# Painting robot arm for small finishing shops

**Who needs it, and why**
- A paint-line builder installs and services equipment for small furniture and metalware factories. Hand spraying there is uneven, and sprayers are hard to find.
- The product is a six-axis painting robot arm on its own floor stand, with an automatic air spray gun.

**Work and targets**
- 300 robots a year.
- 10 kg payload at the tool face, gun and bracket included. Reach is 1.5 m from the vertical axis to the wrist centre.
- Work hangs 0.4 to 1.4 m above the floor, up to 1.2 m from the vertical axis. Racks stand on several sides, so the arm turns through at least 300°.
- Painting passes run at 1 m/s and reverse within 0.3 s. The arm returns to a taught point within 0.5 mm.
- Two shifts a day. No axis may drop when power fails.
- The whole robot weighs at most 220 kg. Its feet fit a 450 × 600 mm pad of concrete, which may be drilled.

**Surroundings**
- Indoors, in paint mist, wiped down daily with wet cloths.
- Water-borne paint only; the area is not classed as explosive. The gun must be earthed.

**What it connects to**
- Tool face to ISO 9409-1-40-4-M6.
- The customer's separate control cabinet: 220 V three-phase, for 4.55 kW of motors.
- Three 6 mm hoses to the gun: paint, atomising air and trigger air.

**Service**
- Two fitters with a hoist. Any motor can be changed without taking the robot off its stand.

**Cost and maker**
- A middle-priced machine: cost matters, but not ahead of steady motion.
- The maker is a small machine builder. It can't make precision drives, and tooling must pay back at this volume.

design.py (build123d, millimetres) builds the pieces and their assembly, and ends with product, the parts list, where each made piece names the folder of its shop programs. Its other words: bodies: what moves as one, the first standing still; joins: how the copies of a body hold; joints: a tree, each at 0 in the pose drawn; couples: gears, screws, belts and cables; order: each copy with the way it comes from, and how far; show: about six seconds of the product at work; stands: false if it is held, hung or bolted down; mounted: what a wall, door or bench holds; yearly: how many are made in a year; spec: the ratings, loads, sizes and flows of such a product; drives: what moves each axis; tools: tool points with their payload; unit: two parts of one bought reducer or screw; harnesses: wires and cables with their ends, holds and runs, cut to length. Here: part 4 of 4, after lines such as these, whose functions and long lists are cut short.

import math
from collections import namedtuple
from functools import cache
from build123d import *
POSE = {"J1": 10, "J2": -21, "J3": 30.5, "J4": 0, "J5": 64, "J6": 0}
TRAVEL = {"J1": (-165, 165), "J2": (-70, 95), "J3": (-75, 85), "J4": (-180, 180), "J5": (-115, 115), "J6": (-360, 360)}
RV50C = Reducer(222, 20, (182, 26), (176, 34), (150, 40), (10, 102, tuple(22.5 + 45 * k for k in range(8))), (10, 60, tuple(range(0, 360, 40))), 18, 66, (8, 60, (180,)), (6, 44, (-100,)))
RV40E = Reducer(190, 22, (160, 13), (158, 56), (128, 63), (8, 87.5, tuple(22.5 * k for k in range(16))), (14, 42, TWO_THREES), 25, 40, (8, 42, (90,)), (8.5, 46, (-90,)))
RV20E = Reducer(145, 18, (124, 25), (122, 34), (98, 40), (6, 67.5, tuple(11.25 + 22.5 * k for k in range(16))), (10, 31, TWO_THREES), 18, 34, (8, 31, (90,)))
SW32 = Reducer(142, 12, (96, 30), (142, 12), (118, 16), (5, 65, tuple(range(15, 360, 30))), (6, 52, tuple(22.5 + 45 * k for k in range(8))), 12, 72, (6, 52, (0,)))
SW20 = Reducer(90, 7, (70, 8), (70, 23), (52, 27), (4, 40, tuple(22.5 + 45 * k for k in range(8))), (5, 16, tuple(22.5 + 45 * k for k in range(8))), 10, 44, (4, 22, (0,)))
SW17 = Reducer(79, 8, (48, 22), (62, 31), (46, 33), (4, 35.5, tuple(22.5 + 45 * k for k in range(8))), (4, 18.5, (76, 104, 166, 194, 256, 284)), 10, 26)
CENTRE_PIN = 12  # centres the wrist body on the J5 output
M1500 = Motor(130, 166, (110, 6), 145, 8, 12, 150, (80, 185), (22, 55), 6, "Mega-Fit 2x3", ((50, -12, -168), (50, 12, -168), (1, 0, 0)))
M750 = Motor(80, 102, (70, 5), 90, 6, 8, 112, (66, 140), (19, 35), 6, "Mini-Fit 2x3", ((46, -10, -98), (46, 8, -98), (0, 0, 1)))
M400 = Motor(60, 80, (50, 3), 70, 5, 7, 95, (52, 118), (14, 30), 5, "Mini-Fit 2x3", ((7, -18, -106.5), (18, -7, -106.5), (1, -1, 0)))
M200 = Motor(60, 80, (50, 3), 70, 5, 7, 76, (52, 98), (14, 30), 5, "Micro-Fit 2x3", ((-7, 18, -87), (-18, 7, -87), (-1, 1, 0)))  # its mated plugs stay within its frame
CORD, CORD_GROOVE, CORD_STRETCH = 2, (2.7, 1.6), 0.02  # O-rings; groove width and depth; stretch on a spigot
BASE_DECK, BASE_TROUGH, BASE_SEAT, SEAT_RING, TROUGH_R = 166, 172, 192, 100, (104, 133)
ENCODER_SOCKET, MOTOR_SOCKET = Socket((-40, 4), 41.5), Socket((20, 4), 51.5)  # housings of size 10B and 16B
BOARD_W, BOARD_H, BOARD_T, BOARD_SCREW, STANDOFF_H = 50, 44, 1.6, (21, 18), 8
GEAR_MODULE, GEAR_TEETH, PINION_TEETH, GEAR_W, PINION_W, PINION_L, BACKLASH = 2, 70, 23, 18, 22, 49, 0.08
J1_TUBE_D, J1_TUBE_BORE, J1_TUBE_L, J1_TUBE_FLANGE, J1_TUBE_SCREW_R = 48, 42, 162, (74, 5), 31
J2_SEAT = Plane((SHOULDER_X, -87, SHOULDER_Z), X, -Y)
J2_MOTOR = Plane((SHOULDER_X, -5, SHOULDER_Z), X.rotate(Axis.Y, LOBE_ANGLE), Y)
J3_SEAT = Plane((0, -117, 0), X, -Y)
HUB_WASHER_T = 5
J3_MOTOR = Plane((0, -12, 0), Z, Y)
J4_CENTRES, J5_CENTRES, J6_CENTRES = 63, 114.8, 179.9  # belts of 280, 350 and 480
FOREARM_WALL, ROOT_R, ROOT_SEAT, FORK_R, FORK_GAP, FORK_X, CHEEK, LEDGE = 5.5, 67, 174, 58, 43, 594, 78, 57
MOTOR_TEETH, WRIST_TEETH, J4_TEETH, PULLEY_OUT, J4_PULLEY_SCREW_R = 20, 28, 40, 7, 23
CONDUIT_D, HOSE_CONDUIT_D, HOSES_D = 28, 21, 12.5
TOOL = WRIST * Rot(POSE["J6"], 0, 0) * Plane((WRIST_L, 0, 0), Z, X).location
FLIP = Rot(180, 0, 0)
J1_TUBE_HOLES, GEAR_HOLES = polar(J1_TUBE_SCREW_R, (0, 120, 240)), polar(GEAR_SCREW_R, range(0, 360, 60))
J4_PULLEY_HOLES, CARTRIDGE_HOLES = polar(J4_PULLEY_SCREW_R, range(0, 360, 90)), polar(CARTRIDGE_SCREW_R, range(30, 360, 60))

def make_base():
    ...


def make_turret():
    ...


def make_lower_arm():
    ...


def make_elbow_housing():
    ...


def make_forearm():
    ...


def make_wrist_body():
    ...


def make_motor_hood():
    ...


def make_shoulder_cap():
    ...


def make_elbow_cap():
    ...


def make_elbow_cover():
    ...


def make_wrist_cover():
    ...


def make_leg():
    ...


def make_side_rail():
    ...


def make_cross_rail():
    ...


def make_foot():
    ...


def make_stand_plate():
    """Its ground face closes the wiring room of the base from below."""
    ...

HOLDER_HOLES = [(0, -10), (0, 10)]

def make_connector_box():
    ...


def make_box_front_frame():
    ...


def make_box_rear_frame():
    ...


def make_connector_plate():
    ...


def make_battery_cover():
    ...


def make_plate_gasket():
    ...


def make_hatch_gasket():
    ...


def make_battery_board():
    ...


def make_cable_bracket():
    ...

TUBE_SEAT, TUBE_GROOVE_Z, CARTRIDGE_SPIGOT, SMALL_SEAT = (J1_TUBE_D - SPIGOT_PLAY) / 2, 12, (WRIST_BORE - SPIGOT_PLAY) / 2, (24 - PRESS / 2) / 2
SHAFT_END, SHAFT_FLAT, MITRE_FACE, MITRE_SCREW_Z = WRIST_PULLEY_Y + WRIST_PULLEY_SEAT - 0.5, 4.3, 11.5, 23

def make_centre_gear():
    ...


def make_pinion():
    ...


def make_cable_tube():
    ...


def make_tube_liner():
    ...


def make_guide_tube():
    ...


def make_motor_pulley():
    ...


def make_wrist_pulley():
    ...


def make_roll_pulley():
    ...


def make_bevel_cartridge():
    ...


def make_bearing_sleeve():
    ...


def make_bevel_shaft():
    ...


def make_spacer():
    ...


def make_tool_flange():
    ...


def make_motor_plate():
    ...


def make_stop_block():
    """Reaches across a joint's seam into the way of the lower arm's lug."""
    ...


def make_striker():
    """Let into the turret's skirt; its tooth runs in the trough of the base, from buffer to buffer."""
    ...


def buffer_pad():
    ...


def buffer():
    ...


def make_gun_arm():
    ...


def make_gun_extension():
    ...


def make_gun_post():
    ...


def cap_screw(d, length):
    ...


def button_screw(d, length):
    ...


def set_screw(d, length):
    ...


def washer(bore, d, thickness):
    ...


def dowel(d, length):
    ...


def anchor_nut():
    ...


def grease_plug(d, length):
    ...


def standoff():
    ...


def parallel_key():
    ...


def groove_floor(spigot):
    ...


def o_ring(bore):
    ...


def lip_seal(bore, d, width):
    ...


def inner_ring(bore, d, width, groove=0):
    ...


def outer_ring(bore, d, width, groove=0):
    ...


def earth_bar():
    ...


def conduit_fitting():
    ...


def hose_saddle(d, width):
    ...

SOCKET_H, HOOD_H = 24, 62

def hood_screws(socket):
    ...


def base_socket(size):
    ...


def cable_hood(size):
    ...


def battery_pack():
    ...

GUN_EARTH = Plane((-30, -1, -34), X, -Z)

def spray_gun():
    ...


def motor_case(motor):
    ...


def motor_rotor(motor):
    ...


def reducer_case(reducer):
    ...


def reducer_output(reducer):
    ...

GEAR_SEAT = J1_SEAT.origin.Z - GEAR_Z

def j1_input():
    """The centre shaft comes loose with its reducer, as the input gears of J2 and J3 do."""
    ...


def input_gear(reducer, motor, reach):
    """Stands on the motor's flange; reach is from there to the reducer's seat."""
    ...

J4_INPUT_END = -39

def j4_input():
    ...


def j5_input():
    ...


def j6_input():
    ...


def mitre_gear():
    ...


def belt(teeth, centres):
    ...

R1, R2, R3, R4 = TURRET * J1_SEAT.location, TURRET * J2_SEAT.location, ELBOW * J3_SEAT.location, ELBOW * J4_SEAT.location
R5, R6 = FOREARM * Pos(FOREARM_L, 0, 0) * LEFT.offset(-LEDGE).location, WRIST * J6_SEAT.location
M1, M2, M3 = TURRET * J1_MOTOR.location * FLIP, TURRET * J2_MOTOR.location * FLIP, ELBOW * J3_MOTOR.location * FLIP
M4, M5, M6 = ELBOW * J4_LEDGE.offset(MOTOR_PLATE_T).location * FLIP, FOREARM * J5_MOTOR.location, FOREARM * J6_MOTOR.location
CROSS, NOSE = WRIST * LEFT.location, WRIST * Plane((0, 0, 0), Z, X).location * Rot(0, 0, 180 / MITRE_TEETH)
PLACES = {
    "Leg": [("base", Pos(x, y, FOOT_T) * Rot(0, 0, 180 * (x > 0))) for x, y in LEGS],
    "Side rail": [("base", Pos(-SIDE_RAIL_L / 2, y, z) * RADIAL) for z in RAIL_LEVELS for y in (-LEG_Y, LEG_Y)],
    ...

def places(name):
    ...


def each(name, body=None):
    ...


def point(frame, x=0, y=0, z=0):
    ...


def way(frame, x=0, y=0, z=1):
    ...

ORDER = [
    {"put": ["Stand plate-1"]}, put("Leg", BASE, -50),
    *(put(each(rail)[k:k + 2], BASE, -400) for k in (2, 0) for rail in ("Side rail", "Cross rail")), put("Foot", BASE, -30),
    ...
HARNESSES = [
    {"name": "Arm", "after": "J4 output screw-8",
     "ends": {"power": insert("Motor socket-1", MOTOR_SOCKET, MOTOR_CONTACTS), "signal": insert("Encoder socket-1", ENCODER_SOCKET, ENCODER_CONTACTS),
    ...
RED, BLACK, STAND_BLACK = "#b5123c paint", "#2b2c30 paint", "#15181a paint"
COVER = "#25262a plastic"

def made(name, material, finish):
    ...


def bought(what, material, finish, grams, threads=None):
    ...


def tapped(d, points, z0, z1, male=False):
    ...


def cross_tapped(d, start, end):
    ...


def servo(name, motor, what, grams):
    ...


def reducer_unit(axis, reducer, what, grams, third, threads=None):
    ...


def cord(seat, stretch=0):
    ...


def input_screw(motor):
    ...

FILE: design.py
SCREWS = {
    "ISO4762 M3x20": ["Roll pulley screw, thread lock"],
    "ISO4762 M4x10": ["Socket screw", "Fitting screw", "Pulley screw, thread lock"],
    "ISO4762 M4x14": ["Motor plate screw", "J5 case screw"],
    "ISO4762 M4x16": ["Cable plug screw", "J6 case screw", "J6 output screw"],
    "ISO4762 M4x30": ["Cartridge screw"],
    "ISO4762 M5x8": ["Saddle screw", "Hose clip screw"],
    "ISO4762 M5x10": ["Earth screw"],
    "ISO4762 M5x12": ["Bracket screw", "Cable tube screw", "Small motor screw"],
    "ISO4762 M5x16": ["Earth bar screw", "J4 case screw", "J5 output screw", "Post screw"],
    "ISO4762 M5x25": ["Centre gear screw, thread lock"],
    "ISO4762 M6x16": ["Box screw", "Pinion screw, thread lock"],
    "ISO4762 M6x20": ["J3 motor screw", "J4 output screw", "Gun arm screw", "Extension screw"],
    "ISO4762 M6x30": ["J3 case screw"],
    "ISO4762 M8x25": ["Stop block screw", "Striker screw, thread lock", "Main motor screw", "Gun screw"],
    "ISO4762 M8x35": ["J2 case screw"],
    "ISO4762 M10x35": ["J1 case screw", "J3 output screw"],
    "ISO4762 M10x40": ["J1 output screw"],
    "ISO4762 M14x55": ["J2 output screw"],
    "ISO4762 M16x40": ["Base bolt"],
    "ISO7380 M3x6": ["Board screw"],
    "ISO7380 M3x8": ["Battery screw"],
    "ISO7380 M4x8": ["Battery cover screw"],
    "ISO7380 M4x10": ["Connector plate screw", "Hood screw", "Shoulder cap screw", "Elbow cap screw", "Elbow cover screw", "Wrist cover screw"],
    "ISO7380 M5x6": ["Blanking screw", "Bonding screw"],
    "ISO4026 M4x5": ["Pulley set screw, thread lock"],
    "ISO4026 M4x6": ["Mitre set screw, thread lock"],
    "ISO4026 M6x6": ["Input gear set screw, thread lock"],
}

PIECES = {
    **made("Leg", "mild steel S235", STAND_BLACK), **made("Side rail", "mild steel S235", STAND_BLACK), **made("Cross rail", "mild steel S235", STAND_BLACK),
    **made("Foot", "mild steel S235", STAND_BLACK), **made("Stand plate", "mild steel S235", STAND_BLACK),
    **made("Base", "cast iron", BLACK), **made("Turret", "aluminium A356", RED), **made("Lower arm", "aluminium A356", RED),
    **made("Elbow housing", "aluminium A356", RED), **made("Forearm", "aluminium A356", RED), **made("Wrist body", "aluminium A356", RED),
    **made("Motor hood", "ABS", COVER), **made("Shoulder cap", "ABS", COVER), **made("Elbow cap", "ABS", COVER), **made("Elbow cover", "ABS", COVER), **made("Wrist cover", "ABS", COVER),
    **made("Connector box", "mild steel S235", BLACK), **made("Box front frame", "mild steel S235", BLACK), **made("Box rear frame", "mild steel S235", BLACK),
    **made("Connector plate", "mild steel S235", BLACK), **made("Battery cover", "steel DC01", "#3c3e42 paint"), **made("Battery board", "FR4", "green plastic"),
    **made("Cable bracket", "mild steel S235", "blackened steel"), **made("Stop block", "structural steel S355", "blackened steel"), **made("Motor plate", "mild steel S235", "zinc steel"),
    **made("Centre gear", "case-hardening steel 16MnCr5", "steel"), **made("Pinion", "case-hardening steel 16MnCr5", "steel"),
    **made("Striker", "structural steel S355", "blackened steel"), **made("Plate gasket", "rubber NBR", "black rubber"), **made("Hatch gasket", "rubber NBR", "black rubber"),
    **made("Cable tube", "steel C45", "steel"), **made("Tube liner", "acetal (POM)", "white plastic"), **made("Guide tube", "acetal (POM)", "white plastic"),
    **made("Motor pulley", "aluminium 6061-T6", "aluminium"), **made("Wrist pulley", "aluminium 6061-T6", "aluminium"), **made("Roll pulley", "aluminium 6061-T6", "aluminium"),
    **made("Bevel cartridge", "steel C45", "steel"), **made("Bevel shaft", "alloy steel 42CrMo4", "steel"), **made("Spacer", "steel C45", "steel"),
    **made("Bearing sleeve", "steel C45", "steel"), **made("Tool flange", "alloy steel 42CrMo4", "blackened steel"),
    **made("Gun arm", "aluminium 6061-T6", "aluminium"), **made("Gun extension", "aluminium 6061-T6", "aluminium"), **made("Gun post", "aluminium 6061-T6", "aluminium"),
    **servo("Main motor", M1500, "1.5 kW 4.8 N m 3000 rpm, 130 frame, 24 V brake 12 N m", 8000),
    **servo("J3 motor", M750, "750 W 2.4 N m 3000 rpm, 80 frame, 24 V brake 3.2 N m", 2900),
    **servo("J4 motor", M400, "400 W 1.27 N m 3000 rpm, 60 frame, 24 V brake 1.5 N m", 1500),
    **servo("Wrist motor", M200, "200 W 0.64 N m 3000 rpm, 60 frame, 24 V brake 1.5 N m", 1150),
    **reducer_unit("J1", RV50C, "hollow cycloidal reducer RV-50C, ratio 32.54, with main bearings, oil seal and centre shaft", (6800, 7000, 1000), "reducer input",
                   tapped(5, GEAR_HOLES, GEAR_SEAT, GEAR_SEAT + 10)),
    **reducer_unit("J2", RV40E, "cycloidal reducer RV-40E, ratio 121, with main bearings, oil seal and input gear", (4300, 5000, 400), "input gear", input_screw(M1500)),
    **reducer_unit("J3", RV20E, "cycloidal reducer RV-20E, ratio 105, with main bearings, oil seal and input gear", (2200, 2500, 300), "input gear", input_screw(M750)),
    **reducer_unit("J4", SW32, "hollow strain wave reducer size 32, ratio 50, sealed, with crossed roller bearing", (1200, 1300, 600), "wave generator", tapped(3, J4_PULLEY_HOLES, J4_INPUT_END, -29)),
    **reducer_unit("J5", SW20, "strain wave reducer size 20, ratio 50, sealed, with crossed roller bearing", (550, 260, 150), "wave generator",
                   tapped(4, [(0, 0)], LEDGE - SHAFT_END, LEDGE - SHAFT_END + 10)),
    **reducer_unit("J6", SW17, "strain wave reducer size 17, ratio 50, sealed, with crossed roller bearing", (450, 180, 100), "wave generator"),
    "Mitre gear": bought("mitre bevel gear module 1.5, 20 teeth, bore 10, hardened", "steel", "steel", 50, cross_tapped(4, [12, 0, MITRE_SCREW_Z], [4.3, 0, MITRE_SCREW_Z])),
    "J4 belt": bought("toothed belt HTD 280-5M-9", "rubber CR", "black rubber", 10),
    "J5 belt": bought("toothed belt HTD 350-5M-9", "rubber CR", "black rubber", 13),
    "J6 belt": bought("toothed belt HTD 480-5M-9", "rubber CR", "black rubber", 18),
    "Bearing 6812 inner ring": bought("ball bearing 6812-2RS 60x78x10", "steel", "steel", 40),
    "Bearing 6812 outer ring": bought("ball bearing 6812-2RS 60x78x10", "steel", "steel", 65),
    "Bearing 6901 inner ring": {"bought": "BEARING 6901"}, "Bearing 6901 outer ring": {"bought": "BEARING 6901"},
    "Lip seal": bought("radial shaft seal DIN 3760 48x62x8 NBR", "rubber NBR", "black rubber", 15),
    "Bevel shaft seal": bought("radial shaft seal 15x24x5 NBR", "rubber NBR", "black rubber", 3), "Gear shim": bought("shim ring DIN 988 12x18x1", "steel", "steel", 1),
    # The output faces of J2 and J3 and the joints of the wrist's gear room take liquid gasket, which is left off like the grease
    "Cable tube O-ring": cord(groove_floor(J1_TUBE_D), CORD_STRETCH), **{f"J{k} reducer O-ring": cord(groove_floor(reducer.rear[0]), CORD_STRETCH) for k, reducer in enumerate((RV50C, RV40E, RV20E), 1)},
    "Main motor O-ring": cord(M1500.pilot[0]), "J3 motor O-ring": cord(M750.pilot[0]), "J1 output O-ring": cord(SEAT_RING),
    "Grease plug": bought("screw plug M10x1.5, form DIN 908, with sealing ring", "steel", "zinc steel", 8, tapped(10, [(0, 0)], 0, -8, True)),
    "Drain plug": bought("screw plug M14x2, form DIN 908, with sealing ring", "steel", "blackened steel", 18, tapped(14, [(0, 0)], 0, -12, True)),
    "Stop buffer": bought("polyurethane stop buffer 95 Shore A, 21x12x31", "polyurethane", "black plastic", 9),
    "Buffer pad": bought("polyurethane pad 95 Shore A, 20x19x14", "polyurethane", "black plastic", 6),
    "Earth bar": bought("brass earth bar 9x9, ten screw terminals to 4 mm2", "brass", "brass", 62),
    "Conduit fitting": bought("flanged conduit fitting for 28 mm conduit, with strain relief", "PA6", "black plastic", 30),
    "Hose saddle": bought("two-hole saddle clamp 21 mm", "steel", "blackened steel", 18),
    "Hose clip": bought("two-hole saddle clamp 12.5 mm", "steel", "zinc steel", 10),
    "Motor socket": bought("heavy-duty modular bulkhead socket size 16B, 250 V, three modules of 3 x 40 A and 4 x 10 A, one of 12 x 10 A, leading earth contact", "aluminium", "dark grey paint", 250,
                           tapped(4, hood_screws(MOTOR_SOCKET), SOCKET_H + 10, SOCKET_H - 2)),
    "Encoder socket": bought("heavy-duty bulkhead socket size 10B, 42 ways with 30 gold contacts", "aluminium", "dark grey paint", 170, tapped(4, hood_screws(ENCODER_SOCKET), SOCKET_H + 10, SOCKET_H - 2)),
    "Cable plug": bought("heavy-duty hood size 10B, screw locking, with insert and gland", "aluminium", "dark grey paint", 200),
    "Motor cable plug": bought("heavy-duty hood size 16B, screw locking, with modules and gland", "aluminium", "dark grey paint", 270),
    "Encoder battery": bought("encoder backup pack, two ER14505 primary cells 3.6 V in a holder, with fused lead", "ABS", "black plastic", 50, tapped(3, HOLDER_HOLES, 0, 7)),
    "Standoff": bought("hexagon standoff M3x8, male and female", "brass", "brass", 1.5, tapped(3, [(0, 0)], 0, -4, True) + tapped(3, [(0, 0)], STANDOFF_H, 2)),
    "Spray gun": bought("automatic air spray gun, 1.3 mm nozzle", "aluminium", "stainless steel", 460,
                        tapped(8, [(0, 0)], 0, -14) + cross_tapped(5, list(GUN_EARTH.origin), list(GUN_EARTH.offset(-7).origin))),
    "Anchor": bought("floor anchor M12, its part above the floor", "steel", "zinc steel", 40, tapped(12, [(0, 0)], 44, 0, True)),  # a further 110 mm is bonded into the concrete
    "Anchor washer": {"bought": "ISO7089 M12"}, "Anchor nut": {"bought": "ISO4032 M12"}, "Base washer": {"bought": "ISO7089 M16"},
    "Motor plate washer": {"bought": "ISO7089 M4"}, "Extension washer": {"bought": "ISO7089 M6"},
    "Base dowel": {"bought": "ISO2338 10x28"}, "Flange pin": {"bought": "ISO2338 6x12"},
    "Output dowel": {"bought": "ISO2338 8x16"}, "Forearm dowel": {"bought": "ISO2338 6x12"}, "Wrist dowel": {"bought": "ISO2338 4x8"}, "Centre pin": {"bought": "ISO2338 12x14"},
    # These spread the preload of the class 12.9 output screws, 76 and 38 kN, to 180 MPa on the casting.
    "J2 output washer": bought("hardened washer 15x28x5, 45 HRC", "steel", "blackened steel", 17), "J3 output washer": bought("hardened washer 10.5x20x5, 45 HRC", "steel", "blackened steel", 9),
    "Earth washer": bought("contact washer 5.3x12x2", "steel", "zinc steel", 1),
    "Pinion washer": bought("shaft end washer 6.6x32x3", "steel", "steel", 18), "Pulley washer": bought("shaft end washer 4.3x18x2", "steel", "steel", 4),
    "Gun washer": bought("washer DIN 9021 M8", "stainless steel", "stainless steel", 6), "Shaft key": bought("parallel key DIN 6885 A 4x4x12", "steel", "steel", 1.4),
    **{name: {"bought": size, "finish": "blackened steel" if name == "Base bolt" else "zinc steel"} for size, names in SCREWS.items() for name in names},
}


def hinge(name, carrier, body, frame, axis=(0, 0, 1)):
    travel = {"range": [end - POSE[name] for end in TRAVEL[name]]} if name in TRAVEL else {}
    return {"name": name, "type": "hinge", "on": carrier, "moves": body, "at": point(frame), "axis": way(frame, *axis)} | travel


# The ranges are the bare arm's; with this gun and its hoses the controller keeps out of the far ends of J3, J5 and J6
JOINTS = [
    hinge("J1", "base", "turret", R1, (0, 0, -1)), hinge("J2", "turret", "lower arm", R2, (0, 0, -1)), hinge("J3", "lower arm", "elbow", R3, (0, 0, -1)),
    hinge("J4", "elbow", "forearm", R4), hinge("J5", "forearm", "wrist", CROSS), hinge("J6", "wrist", "flange", R6),
    *(hinge(body, carrier, body, frame) for body, carrier, frame in (
        ("J1 input", "turret", R1 * FLIP), ("J1 rotor", "turret", M1 * FLIP), ("J2 rotor", "turret", M2 * FLIP), ("J3 rotor", "elbow", M3 * FLIP),
        ("J4 input", "elbow", R4), ("J4 rotor", "elbow", M4), ("J5 input", "forearm", R5), ("J5 rotor", "forearm", M5 * FLIP),
        ("J6 input", "wrist", R6), ("J6 cross shaft", "wrist", CROSS * Pos(0, 0, LEDGE)), ("J6 rotor", "forearm", M6))),
]
WELDS = [  # MIG fillet welds
    *([leg, other, "weld"] for leg, foot in zip(each("Leg"), each("Foot")) for other in (foot, "Stand plate-1")),
    *([f"{rail}-{k + level}", f"Leg-{leg}", "weld"] for level in (0, 2)
      for rail, k, legs in (("Side rail", 1, (3, 4)), ("Side rail", 2, (1, 2)), ("Cross rail", 1, (2, 3)), ("Cross rail", 2, (1, 4))) for leg in legs),
    *([f"{rail}-{k}", "Stand plate-1", "weld"] for rail in ("Side rail", "Cross rail") for k in (3, 4)),
    ["Box front frame-1", "Connector box-1", "weld"], ["Box rear frame-1", "Connector box-1", "weld"],
]
PRESSED = [[a, b, "press"] for a, b in (
    ("Base dowel-1", "Stand plate-1"), ("Base dowel-2", "Stand plate-1"),  # m6 in H7, only a light drive fit; they stand in blind holes
    *((pin, f"J{k} reducer output-1") for k, pin in enumerate(each("Output dowel"), 1)), ("Flange pin-1", "Tool flange-1"),
    ("Lip seal-1", "Turret-1"), ("Bevel shaft seal-1", "Bevel cartridge-1"),  # their rubber jackets are sold 0.2 over the size drawn
    ("Tube liner-1", "Cable tube-1"), ("Tube liner-2", "Cable tube-1"), ("Bearing 6812 inner ring-1", "J1 reducer input-1"), ("Bearing 6812 inner ring-2", "Bevel cartridge-1"),
    *zip(each("Bearing 6901 outer ring"), ("Bevel cartridge-1", "Bevel cartridge-1", "Bearing sleeve-1", "Bearing sleeve-1")))]
GLUED = [[a, b, "glue"] for a, b in (*zip(each("Buffer pad"), each("Stop block")), *((pad, "Base-1") for pad in each("Stop buffer")),
                                     ("Bearing sleeve-1", "Wrist body-1"), ("Centre pin-1", "Wrist body-1"),  # these two with a removable retaining compound
                                     ("Forearm dowel-1", "J4 reducer output-1"), ("Wrist dowel-1", "J5 reducer output-1"))]  # h8 pins that slide into H7 with the same compound: no press loads the crossed rollers

if __name__ == "__main__":
    assembly = Compound(children=[
        *[place * make_leg() for place in places("Leg")],  # Leg
        *[place * make_side_rail() for place in places("Side rail")],  # Side rail
        *[place * make_cross_rail() for place in places("Cross rail")],  # Cross rail
        *[place * make_foot() for place in places("Foot")],  # Foot
        *[place * make_stand_plate() for place in places("Stand plate")],  # Stand plate
        *[place * dowel(12, 44) for place in places("Anchor")],  # Anchor
        *[place * washer(13, 24, 2.5) for place in places("Anchor washer")],  # Anchor washer
        *[place * anchor_nut() for place in places("Anchor nut")],  # Anchor nut
        *[place * make_base() for place in places("Base")],  # Base
        *[place * dowel(10, 28) for place in places("Base dowel")],  # Base dowel
        *[place * washer(17, 30, 3) for place in places("Base washer")],  # Base washer
        *[place * cap_screw(16, 40) for place in places("Base bolt")],  # Base bolt
        *[place * make_connector_box() for place in places("Connector box")],  # Connector box
        *[place * make_box_front_frame() for place in places("Box front frame")],  # Box front frame
        *[place * make_box_rear_frame() for place in places("Box rear frame")],  # Box rear frame
        *[place * cap_screw(6, 16) for place in places("Box screw")],  # Box screw
        *[place * washer(5.3, 12, 2) for place in places("Earth washer")],  # Earth washer
        *[place * cap_screw(5, 10) for place in places("Earth screw")],  # Earth screw
        *[place * button_screw(5, 6) for place in places("Bonding screw")],  # Bonding screw
        *[place * earth_bar() for place in places("Earth bar")],  # Earth bar
        *[place * cap_screw(5, 16) for place in places("Earth bar screw")],  # Earth bar screw
        *[place * make_plate_gasket() for place in places("Plate gasket")],  # Plate gasket
        *[place * make_connector_plate() for place in places("Connector plate")],  # Connector plate
        *[place * button_screw(4, 10) for place in places("Connector plate screw")],  # Connector plate screw
        *[place * base_socket(MOTOR_SOCKET) for place in places("Motor socket")],  # Motor socket
        *[place * base_socket(ENCODER_SOCKET) for place in places("Encoder socket")],  # Encoder socket
        *[place * cap_screw(4, 10) for place in places("Socket screw")],  # Socket screw
        *[place * cable_hood(ENCODER_SOCKET) for place in places("Cable plug")],  # Cable plug
        *[place * cable_hood(MOTOR_SOCKET) for place in places("Motor cable plug")],  # Motor cable plug
        *[place * cap_screw(4, 16) for place in places("Cable plug screw")],  # Cable plug screw
        *[place * make_hatch_gasket() for place in places("Hatch gasket")],  # Hatch gasket
        *[place * make_battery_cover() for place in places("Battery cover")],  # Battery cover
        *[place * button_screw(4, 8) for place in places("Battery cover screw")],  # Battery cover screw
        *[place * battery_pack() for place in places("Encoder battery")],  # Encoder battery
        *[place * button_screw(3, 8) for place in places("Battery screw")],  # Battery screw
        *[place * standoff() for place in places("Standoff")],  # Standoff
        *[place * make_battery_board() for place in places("Battery board")],  # Battery board
        *[place * button_screw(3, 6) for place in places("Board screw")],  # Board screw
        *[place * make_cable_bracket() for place in places("Cable bracket")],  # Cable bracket
        *[place * cap_screw(5, 12) for place in places("Bracket screw")],  # Bracket screw
        *[place * buffer() for place in places("Stop buffer")],  # Stop buffer
        *[place * make_stop_block() for place in places("Stop block")],  # Stop block
        *[place * buffer_pad() for place in places("Buffer pad")],  # Buffer pad
        *[place * cap_screw(8, 25) for place in places("Stop block screw")],  # Stop block screw
        *[place * grease_plug(14, 12) for place in places("Drain plug")],  # Drain plug
        *[place * dowel(8, 16) for place in places("Output dowel")],  # Output dowel
        *[place * dowel(6, 12) for place in places("Forearm dowel")],  # Forearm dowel
        *[place * dowel(4, 8) for place in places("Wrist dowel")],  # Wrist dowel
        *[place * dowel(CENTRE_PIN, 14) for place in places("Centre pin")],  # Centre pin
        *[place * make_cable_tube() for place in places("Cable tube")],  # Cable tube
        *[place * make_tube_liner() for place in places("Tube liner")],  # Tube liner
        *[place * o_ring(groove_floor(2 * TUBE_SEAT)) for place in places("Cable tube O-ring")],  # Cable tube O-ring
        *[place * cap_screw(5, 12) for place in places("Cable tube screw")],  # Cable tube screw
        *[place * reducer_case(RV50C) for place in places("J1 reducer case")],  # J1 reducer case
        *[place * reducer_output(RV50C) for place in places("J1 reducer output")],  # J1 reducer output
        *[place * j1_input() for place in places("J1 reducer input")],  # J1 reducer input
        *[place * o_ring(groove_floor(RV50C.rear[0])) for place in places("J1 reducer O-ring")],  # J1 reducer O-ring
        *[place * o_ring(SEAT_RING) for place in places("J1 output O-ring")],  # J1 output O-ring
        *[place * cap_screw(10, 35) for place in places("J1 case screw")],  # J1 case screw
        *[place * cap_screw(10, 40) for place in places("J1 output screw")],  # J1 output screw
        *[place * make_striker() for place in places("Striker")],  # Striker
        *[place * cap_screw(8, 25) for place in places("Striker screw, thread lock")],  # Striker screw, thread lock
        *[place * make_centre_gear() for place in places("Centre gear")],  # Centre gear
        *[place * cap_screw(5, 25) for place in places("Centre gear screw, thread lock")],  # Centre gear screw, thread lock
        *[place * inner_ring(60, 78, 10, 0.8) for place in places("Bearing 6812 inner ring")],  # Bearing 6812 inner ring
        *[place * outer_ring(60, 78, 10, 0.8) for place in places("Bearing 6812 outer ring")],  # Bearing 6812 outer ring
        *[place * lip_seal(J1_TUBE_D, 62, 8) for place in places("Lip seal")],  # Lip seal
        *[place * make_turret() for place in places("Turret")],  # Turret
        *[place * motor_case(M1500) for place in places("Main motor")],  # Main motor
        *[place * motor_rotor(M1500) for place in places("Main motor rotor")],  # Main motor rotor
        *[place * o_ring(M1500.pilot[0]) for place in places("Main motor O-ring")],  # Main motor O-ring
        *[place * cap_screw(8, 25) for place in places("Main motor screw")],  # Main motor screw
        *[place * make_pinion() for place in places("Pinion")],  # Pinion
        *[place * washer(6.6, 32, 3) for place in places("Pinion washer")],  # Pinion washer
        *[place * cap_screw(6, 16) for place in places("Pinion screw, thread lock")],  # Pinion screw, thread lock
        *[place * make_motor_hood() for place in places("Motor hood")],  # Motor hood
        *[place * button_screw(4, 10) for place in places("Hood screw")],  # Hood screw
        *[place * make_shoulder_cap() for place in places("Shoulder cap")],  # Shoulder cap
        *[place * button_screw(4, 10) for place in places("Shoulder cap screw")],  # Shoulder cap screw
        *[place * grease_plug(10, 8) for place in places("Grease plug")],  # Grease plug
        *[place * conduit_fitting() for place in places("Conduit fitting")],  # Conduit fitting
        *[place * cap_screw(4, 10) for place in places("Fitting screw")],  # Fitting screw
        *[place * reducer_case(RV40E) for place in places("J2 reducer case")],  # J2 reducer case
        *[place * reducer_output(RV40E) for place in places("J2 reducer output")],  # J2 reducer output
        *[place * input_gear(RV40E, M1500, J2_MOTOR.origin.Y - J2_SEAT.origin.Y) for place in places("J2 input gear")],  # J2 input gear
        *[place * o_ring(groove_floor(RV40E.rear[0])) for place in places("J2 reducer O-ring")],  # J2 reducer O-ring
        *[place * cap_screw(8, 35) for place in places("J2 case screw")],  # J2 case screw
        *[place * washer(15, 28, HUB_WASHER_T) for place in places("J2 output washer")],  # J2 output washer
        *[place * cap_screw(14, 55) for place in places("J2 output screw")],  # J2 output screw
        *[place * set_screw(6, 6) for place in places("Input gear set screw, thread lock")],  # Input gear set screw, thread lock
        *[place * make_lower_arm() for place in places("Lower arm")],  # Lower arm
        *[place * button_screw(5, 6) for place in places("Blanking screw")],  # Blanking screw
        *[place * reducer_case(RV20E) for place in places("J3 reducer case")],  # J3 reducer case
        *[place * reducer_output(RV20E) for place in places("J3 reducer output")],  # J3 reducer output
        *[place * input_gear(RV20E, M750, J3_MOTOR.origin.Y - J3_SEAT.origin.Y) for place in places("J3 input gear")],  # J3 input gear
        *[place * o_ring(groove_floor(RV20E.rear[0])) for place in places("J3 reducer O-ring")],  # J3 reducer O-ring
        *[place * cap_screw(6, 30) for place in places("J3 case screw")],  # J3 case screw
        *[place * washer(10.5, 20, HUB_WASHER_T) for place in places("J3 output washer")],  # J3 output washer
        *[place * cap_screw(10, 35) for place in places("J3 output screw")],  # J3 output screw
        *[place * make_elbow_housing() for place in places("Elbow housing")],  # Elbow housing
        *[place * motor_case(M750) for place in places("J3 motor")],  # J3 motor
        *[place * motor_rotor(M750) for place in places("J3 motor rotor")],  # J3 motor rotor
        *[place * o_ring(M750.pilot[0]) for place in places("J3 motor O-ring")],  # J3 motor O-ring
        *[place * cap_screw(6, 20) for place in places("J3 motor screw")],  # J3 motor screw
        *[place * make_elbow_cap() for place in places("Elbow cap")],  # Elbow cap
        *[place * button_screw(4, 10) for place in places("Elbow cap screw")],  # Elbow cap screw
        *[place * make_elbow_cover() for place in places("Elbow cover")],  # Elbow cover
        *[place * button_screw(4, 10) for place in places("Elbow cover screw")],  # Elbow cover screw
        *[place * hose_saddle(HOSE_CONDUIT_D, 14) for place in places("Hose saddle")],  # Hose saddle
        *[place * cap_screw(5, 8) for place in places("Saddle screw")],  # Saddle screw
        *[place * reducer_case(SW32) for place in places("J4 reducer case")],  # J4 reducer case
        *[place * reducer_output(SW32) for place in places("J4 reducer output")],  # J4 reducer output
        *[place * j4_input() for place in places("J4 wave generator")],  # J4 wave generator
        *[place * cap_screw(5, 16) for place in places("J4 case screw")],  # J4 case screw
        *[place * cap_screw(6, 20) for place in places("J4 output screw")],  # J4 output screw
        *[place * make_roll_pulley() for place in places("Roll pulley")],  # Roll pulley
        *[place * cap_screw(3, 20) for place in places("Roll pulley screw, thread lock")],  # Roll pulley screw, thread lock
        *[place * make_guide_tube() for place in places("Guide tube")],  # Guide tube
        *[place * motor_case(M400) for place in places("J4 motor")],  # J4 motor
        *[place * motor_rotor(M400) for place in places("J4 motor rotor")],  # J4 motor rotor
        *[place * motor_case(M200) for place in places("Wrist motor")],  # Wrist motor
        *[place * motor_rotor(M200) for place in places("Wrist motor rotor")],  # Wrist motor rotor
        *[place * make_motor_plate() for place in places("Motor plate")],  # Motor plate
        *[place * cap_screw(5, 12) for place in places("Small motor screw")],  # Small motor screw
        *[place * washer(4.3, 9, 0.8) for place in places("Motor plate washer")],  # Motor plate washer
        *[place * cap_screw(4, 14) for place in places("Motor plate screw")],  # Motor plate screw
        *[place * make_motor_pulley() for place in places("Motor pulley")],  # Motor pulley

        *[place * set_screw(4, 5) for place in places("Pulley set screw, thread lock")],  # Pulley set screw, thread lock
        *[place * belt(J4_TEETH, J4_CENTRES) for place in places("J4 belt")],  # J4 belt
        *[place * belt(WRIST_TEETH, J5_CENTRES) for place in places("J5 belt")],  # J5 belt
        *[place * belt(WRIST_TEETH, J6_CENTRES) for place in places("J6 belt")],  # J6 belt
        *[place * make_forearm() for place in places("Forearm")],  # Forearm
        *[place * make_wrist_cover() for place in places("Wrist cover")],  # Wrist cover
        *[place * button_screw(4, 10) for place in places("Wrist cover screw")],  # Wrist cover screw
        *[place * reducer_case(SW20) for place in places("J5 reducer case")],  # J5 reducer case
        *[place * reducer_output(SW20) for place in places("J5 reducer output")],  # J5 reducer output
        *[place * j5_input() for place in places("J5 wave generator")],  # J5 wave generator
        *[place * cap_screw(4, 14) for place in places("J5 case screw")],  # J5 case screw
        *[place * cap_screw(5, 16) for place in places("J5 output screw")],  # J5 output screw
        *[place * make_wrist_pulley() for place in places("Wrist pulley")],  # Wrist pulley
        *[place * washer(4.3, 18, 2) for place in places("Pulley washer")],  # Pulley washer
        *[place * cap_screw(4, 10) for place in places("Pulley screw, thread lock")],  # Pulley screw, thread lock
        *[place * make_wrist_body() for place in places("Wrist body")],  # Wrist body
        *[place * make_bevel_cartridge() for place in places("Bevel cartridge")],  # Bevel cartridge
        *[place * cap_screw(4, 30) for place in places("Cartridge screw")],  # Cartridge screw
        *[place * make_bevel_shaft() for place in places("Bevel shaft")],  # Bevel shaft
        *[place * parallel_key() for place in places("Shaft key")],  # Shaft key
        *[place * lip_seal(15, 24, 5) for place in places("Bevel shaft seal")],  # Bevel shaft seal
        *[place * make_bearing_sleeve() for place in places("Bearing sleeve")],  # Bearing sleeve
        *[place * washer(12, 18, 1) for place in places("Gear shim")],  # Gear shim
        *[place * make_spacer() for place in places("Spacer")],  # Spacer
        *[place * inner_ring(12, 24, 6) for place in places("Bearing 6901 inner ring")],  # Bearing 6901 inner ring
        *[place * outer_ring(12, 24, 6) for place in places("Bearing 6901 outer ring")],  # Bearing 6901 outer ring
        *[place * mitre_gear() for place in places("Mitre gear")],  # Mitre gear
        *[place * set_screw(4, 6) for place in places("Mitre set screw, thread lock")],  # Mitre set screw, thread lock
        *[place * reducer_case(SW17) for place in places("J6 reducer case")],  # J6 reducer case
        *[place * reducer_output(SW17) for place in places("J6 reducer output")],  # J6 reducer output
        *[place * j6_input() for place in places("J6 wave generator")],  # J6 wave generator
        *[place * cap_screw(4, 16) for place in places("J6 case screw")],  # J6 case screw
        *[place * cap_screw(4, 16) for place in places("J6 output screw")],  # J6 output screw
        *[place * make_tool_flange() for place in places("Tool flange")],  # Tool flange
        *[place * dowel(6, 12) for place in places("Flange pin")],  # Flange pin
        *[place * make_gun_arm() for place in places("Gun arm")],  # Gun arm
        *[place * cap_screw(6, 20) for place in places("Gun arm screw")],  # Gun arm screw
        *[place * hose_saddle(HOSES_D, 11) for place in places("Hose clip")],  # Hose clip
        *[place * cap_screw(5, 8) for place in places("Hose clip screw")],  # Hose clip screw
        *[place * make_gun_extension() for place in places("Gun extension")],  # Gun extension
        *[place * washer(6.4, 12, 1.6) for place in places("Extension washer")],  # Extension washer
        *[place * cap_screw(6, 20) for place in places("Extension screw")],  # Extension screw
        *[place * make_gun_post() for place in places("Gun post")],  # Gun post
        *[place * cap_screw(5, 16) for place in places("Post screw")],  # Post screw
        *[place * spray_gun() for place in places("Spray gun")],  # Spray gun
        *[place * washer(8.4, 24, 2) for place in places("Gun washer")],  # Gun washer
        *[place * cap_screw(8, 25) for place in places("Gun screw")],  # Gun screw
    ])

product = {
    "name": "Six-axis painting robot arm",
    "yearly": 300,
    "pieces": PIECES,
    "bodies": {body: [copy for name in PLACES for copy in each(name, body)] for body in ["base", *(joint["moves"] for joint in JOINTS)]},
    "joins": WELDS + PRESSED + GLUED,
    "joints": JOINTS,
    "couples": [
        {"follows": "J1 input", "drive": "J1", "ratio": -32.54, "between": ["J1 reducer input-1", "J1 reducer output-1"], "unit": True},
        {"follows": "J1 rotor", "drive": "J1 input", "ratio": -GEAR_TEETH / PINION_TEETH, "between": ["Pinion-1", "Centre gear-1"]},
        {"follows": "J2 rotor", "drive": "J2", "ratio": 121, "between": ["J2 input gear-1", "J2 reducer output-1"], "unit": True},
        {"follows": "J3 rotor", "drive": "J3", "ratio": -105, "between": ["J3 input gear-1", "J3 reducer output-1"], "unit": True},
        {"follows": "J4 input", "drive": "J4", "ratio": -50, "between": ["J4 wave generator-1", "J4 reducer output-1"], "unit": True},
        {"follows": "J4 rotor", "drive": "J4 input", "between": ["Motor pulley-1", "Roll pulley-1"], "belt": "J4 belt-1"},
        {"follows": "J5 input", "drive": "J5", "ratio": -50, "between": ["J5 wave generator-1", "J5 reducer output-1"], "unit": True},
        {"follows": "J5 rotor", "drive": "J5 input", "between": ["Motor pulley-2", "Wrist pulley-1"], "belt": "J5 belt-1"},
        {"follows": "J6 input", "drive": "J6", "ratio": -50, "between": ["J6 wave generator-1", "J6 reducer output-1"], "unit": True},
        {"follows": "J6 cross shaft", "drive": "J6 input", "ratio": -1, "between": ["Mitre gear-1", "Mitre gear-2"]},
        {"follows": "J6 rotor", "drive": "J6 cross shaft", "between": ["Motor pulley-3", "Wrist pulley-2"], "belt": "J6 belt-1"}],  # J5 carries the driven pulley round too, which the controller makes up for
    "drives": [
        {"joint": "J1", "by": ["Main motor-1", "Main motor rotor-1"], "rated": 380, "peak": 1100, "speed": 190, "brake": True},
        {"joint": "J2", "by": ["Main motor-2", "Main motor rotor-2"], "rated": 412, "peak": 1029, "speed": 173, "brake": True},
        {"joint": "J3", "by": ["J3 motor-1", "J3 motor rotor-1"], "rated": 167, "peak": 412, "speed": 223, "brake": True},
        {"joint": "J4", "by": ["J4 motor-1", "J4 motor rotor-1"], "rated": 65, "peak": 200, "speed": 250, "brake": True},
        {"joint": "J5", "by": ["Wrist motor-1", "Wrist motor rotor-1"], "rated": 25, "peak": 56, "speed": 270, "brake": True},
        {"joint": "J6", "by": ["Wrist motor-2", "Wrist motor rotor-2"], "rated": 16, "peak": 34, "speed": 336, "brake": True, "with": "J5"}],
    "tools": [{"on": "Tool flange-1", "at": point(TOOL), "payload_kg": 10}],  # gun and bracket count toward it
    "harnesses": HARNESSES,
    "order": ORDER,
    "show": [
        {"move": {"J1": -45, "J2": 25, "J3": -15, "J4": 0, "J5": -10, "J6": -35}, "seconds": 1.2},
        {"move": {"J1": 25, "J6": 35}, "seconds": 1.4},
        {"move": {"J2": 42, "J3": 5, "J5": -47}, "seconds": 0.7},
        {"move": {"J1": -45, "J6": -35}, "seconds": 1.4},
        {"move": {"J1": -10, "J2": 62, "J3": 12, "J4": 70, "J5": -120, "J6": -60}, "seconds": 1.3},
        {"move": {"J1": 0, "J2": 0, "J3": 0, "J4": 0, "J5": 0, "J6": 0}, "seconds": 1.4}],
    "stands": False,
    "mounted": each("Foot") + each("Anchor"),
    "spec": {"grams": 180000, "volts": 220, "watts": 4550, "mates": [["Tool flange-1", "PCD 40"]]},
}
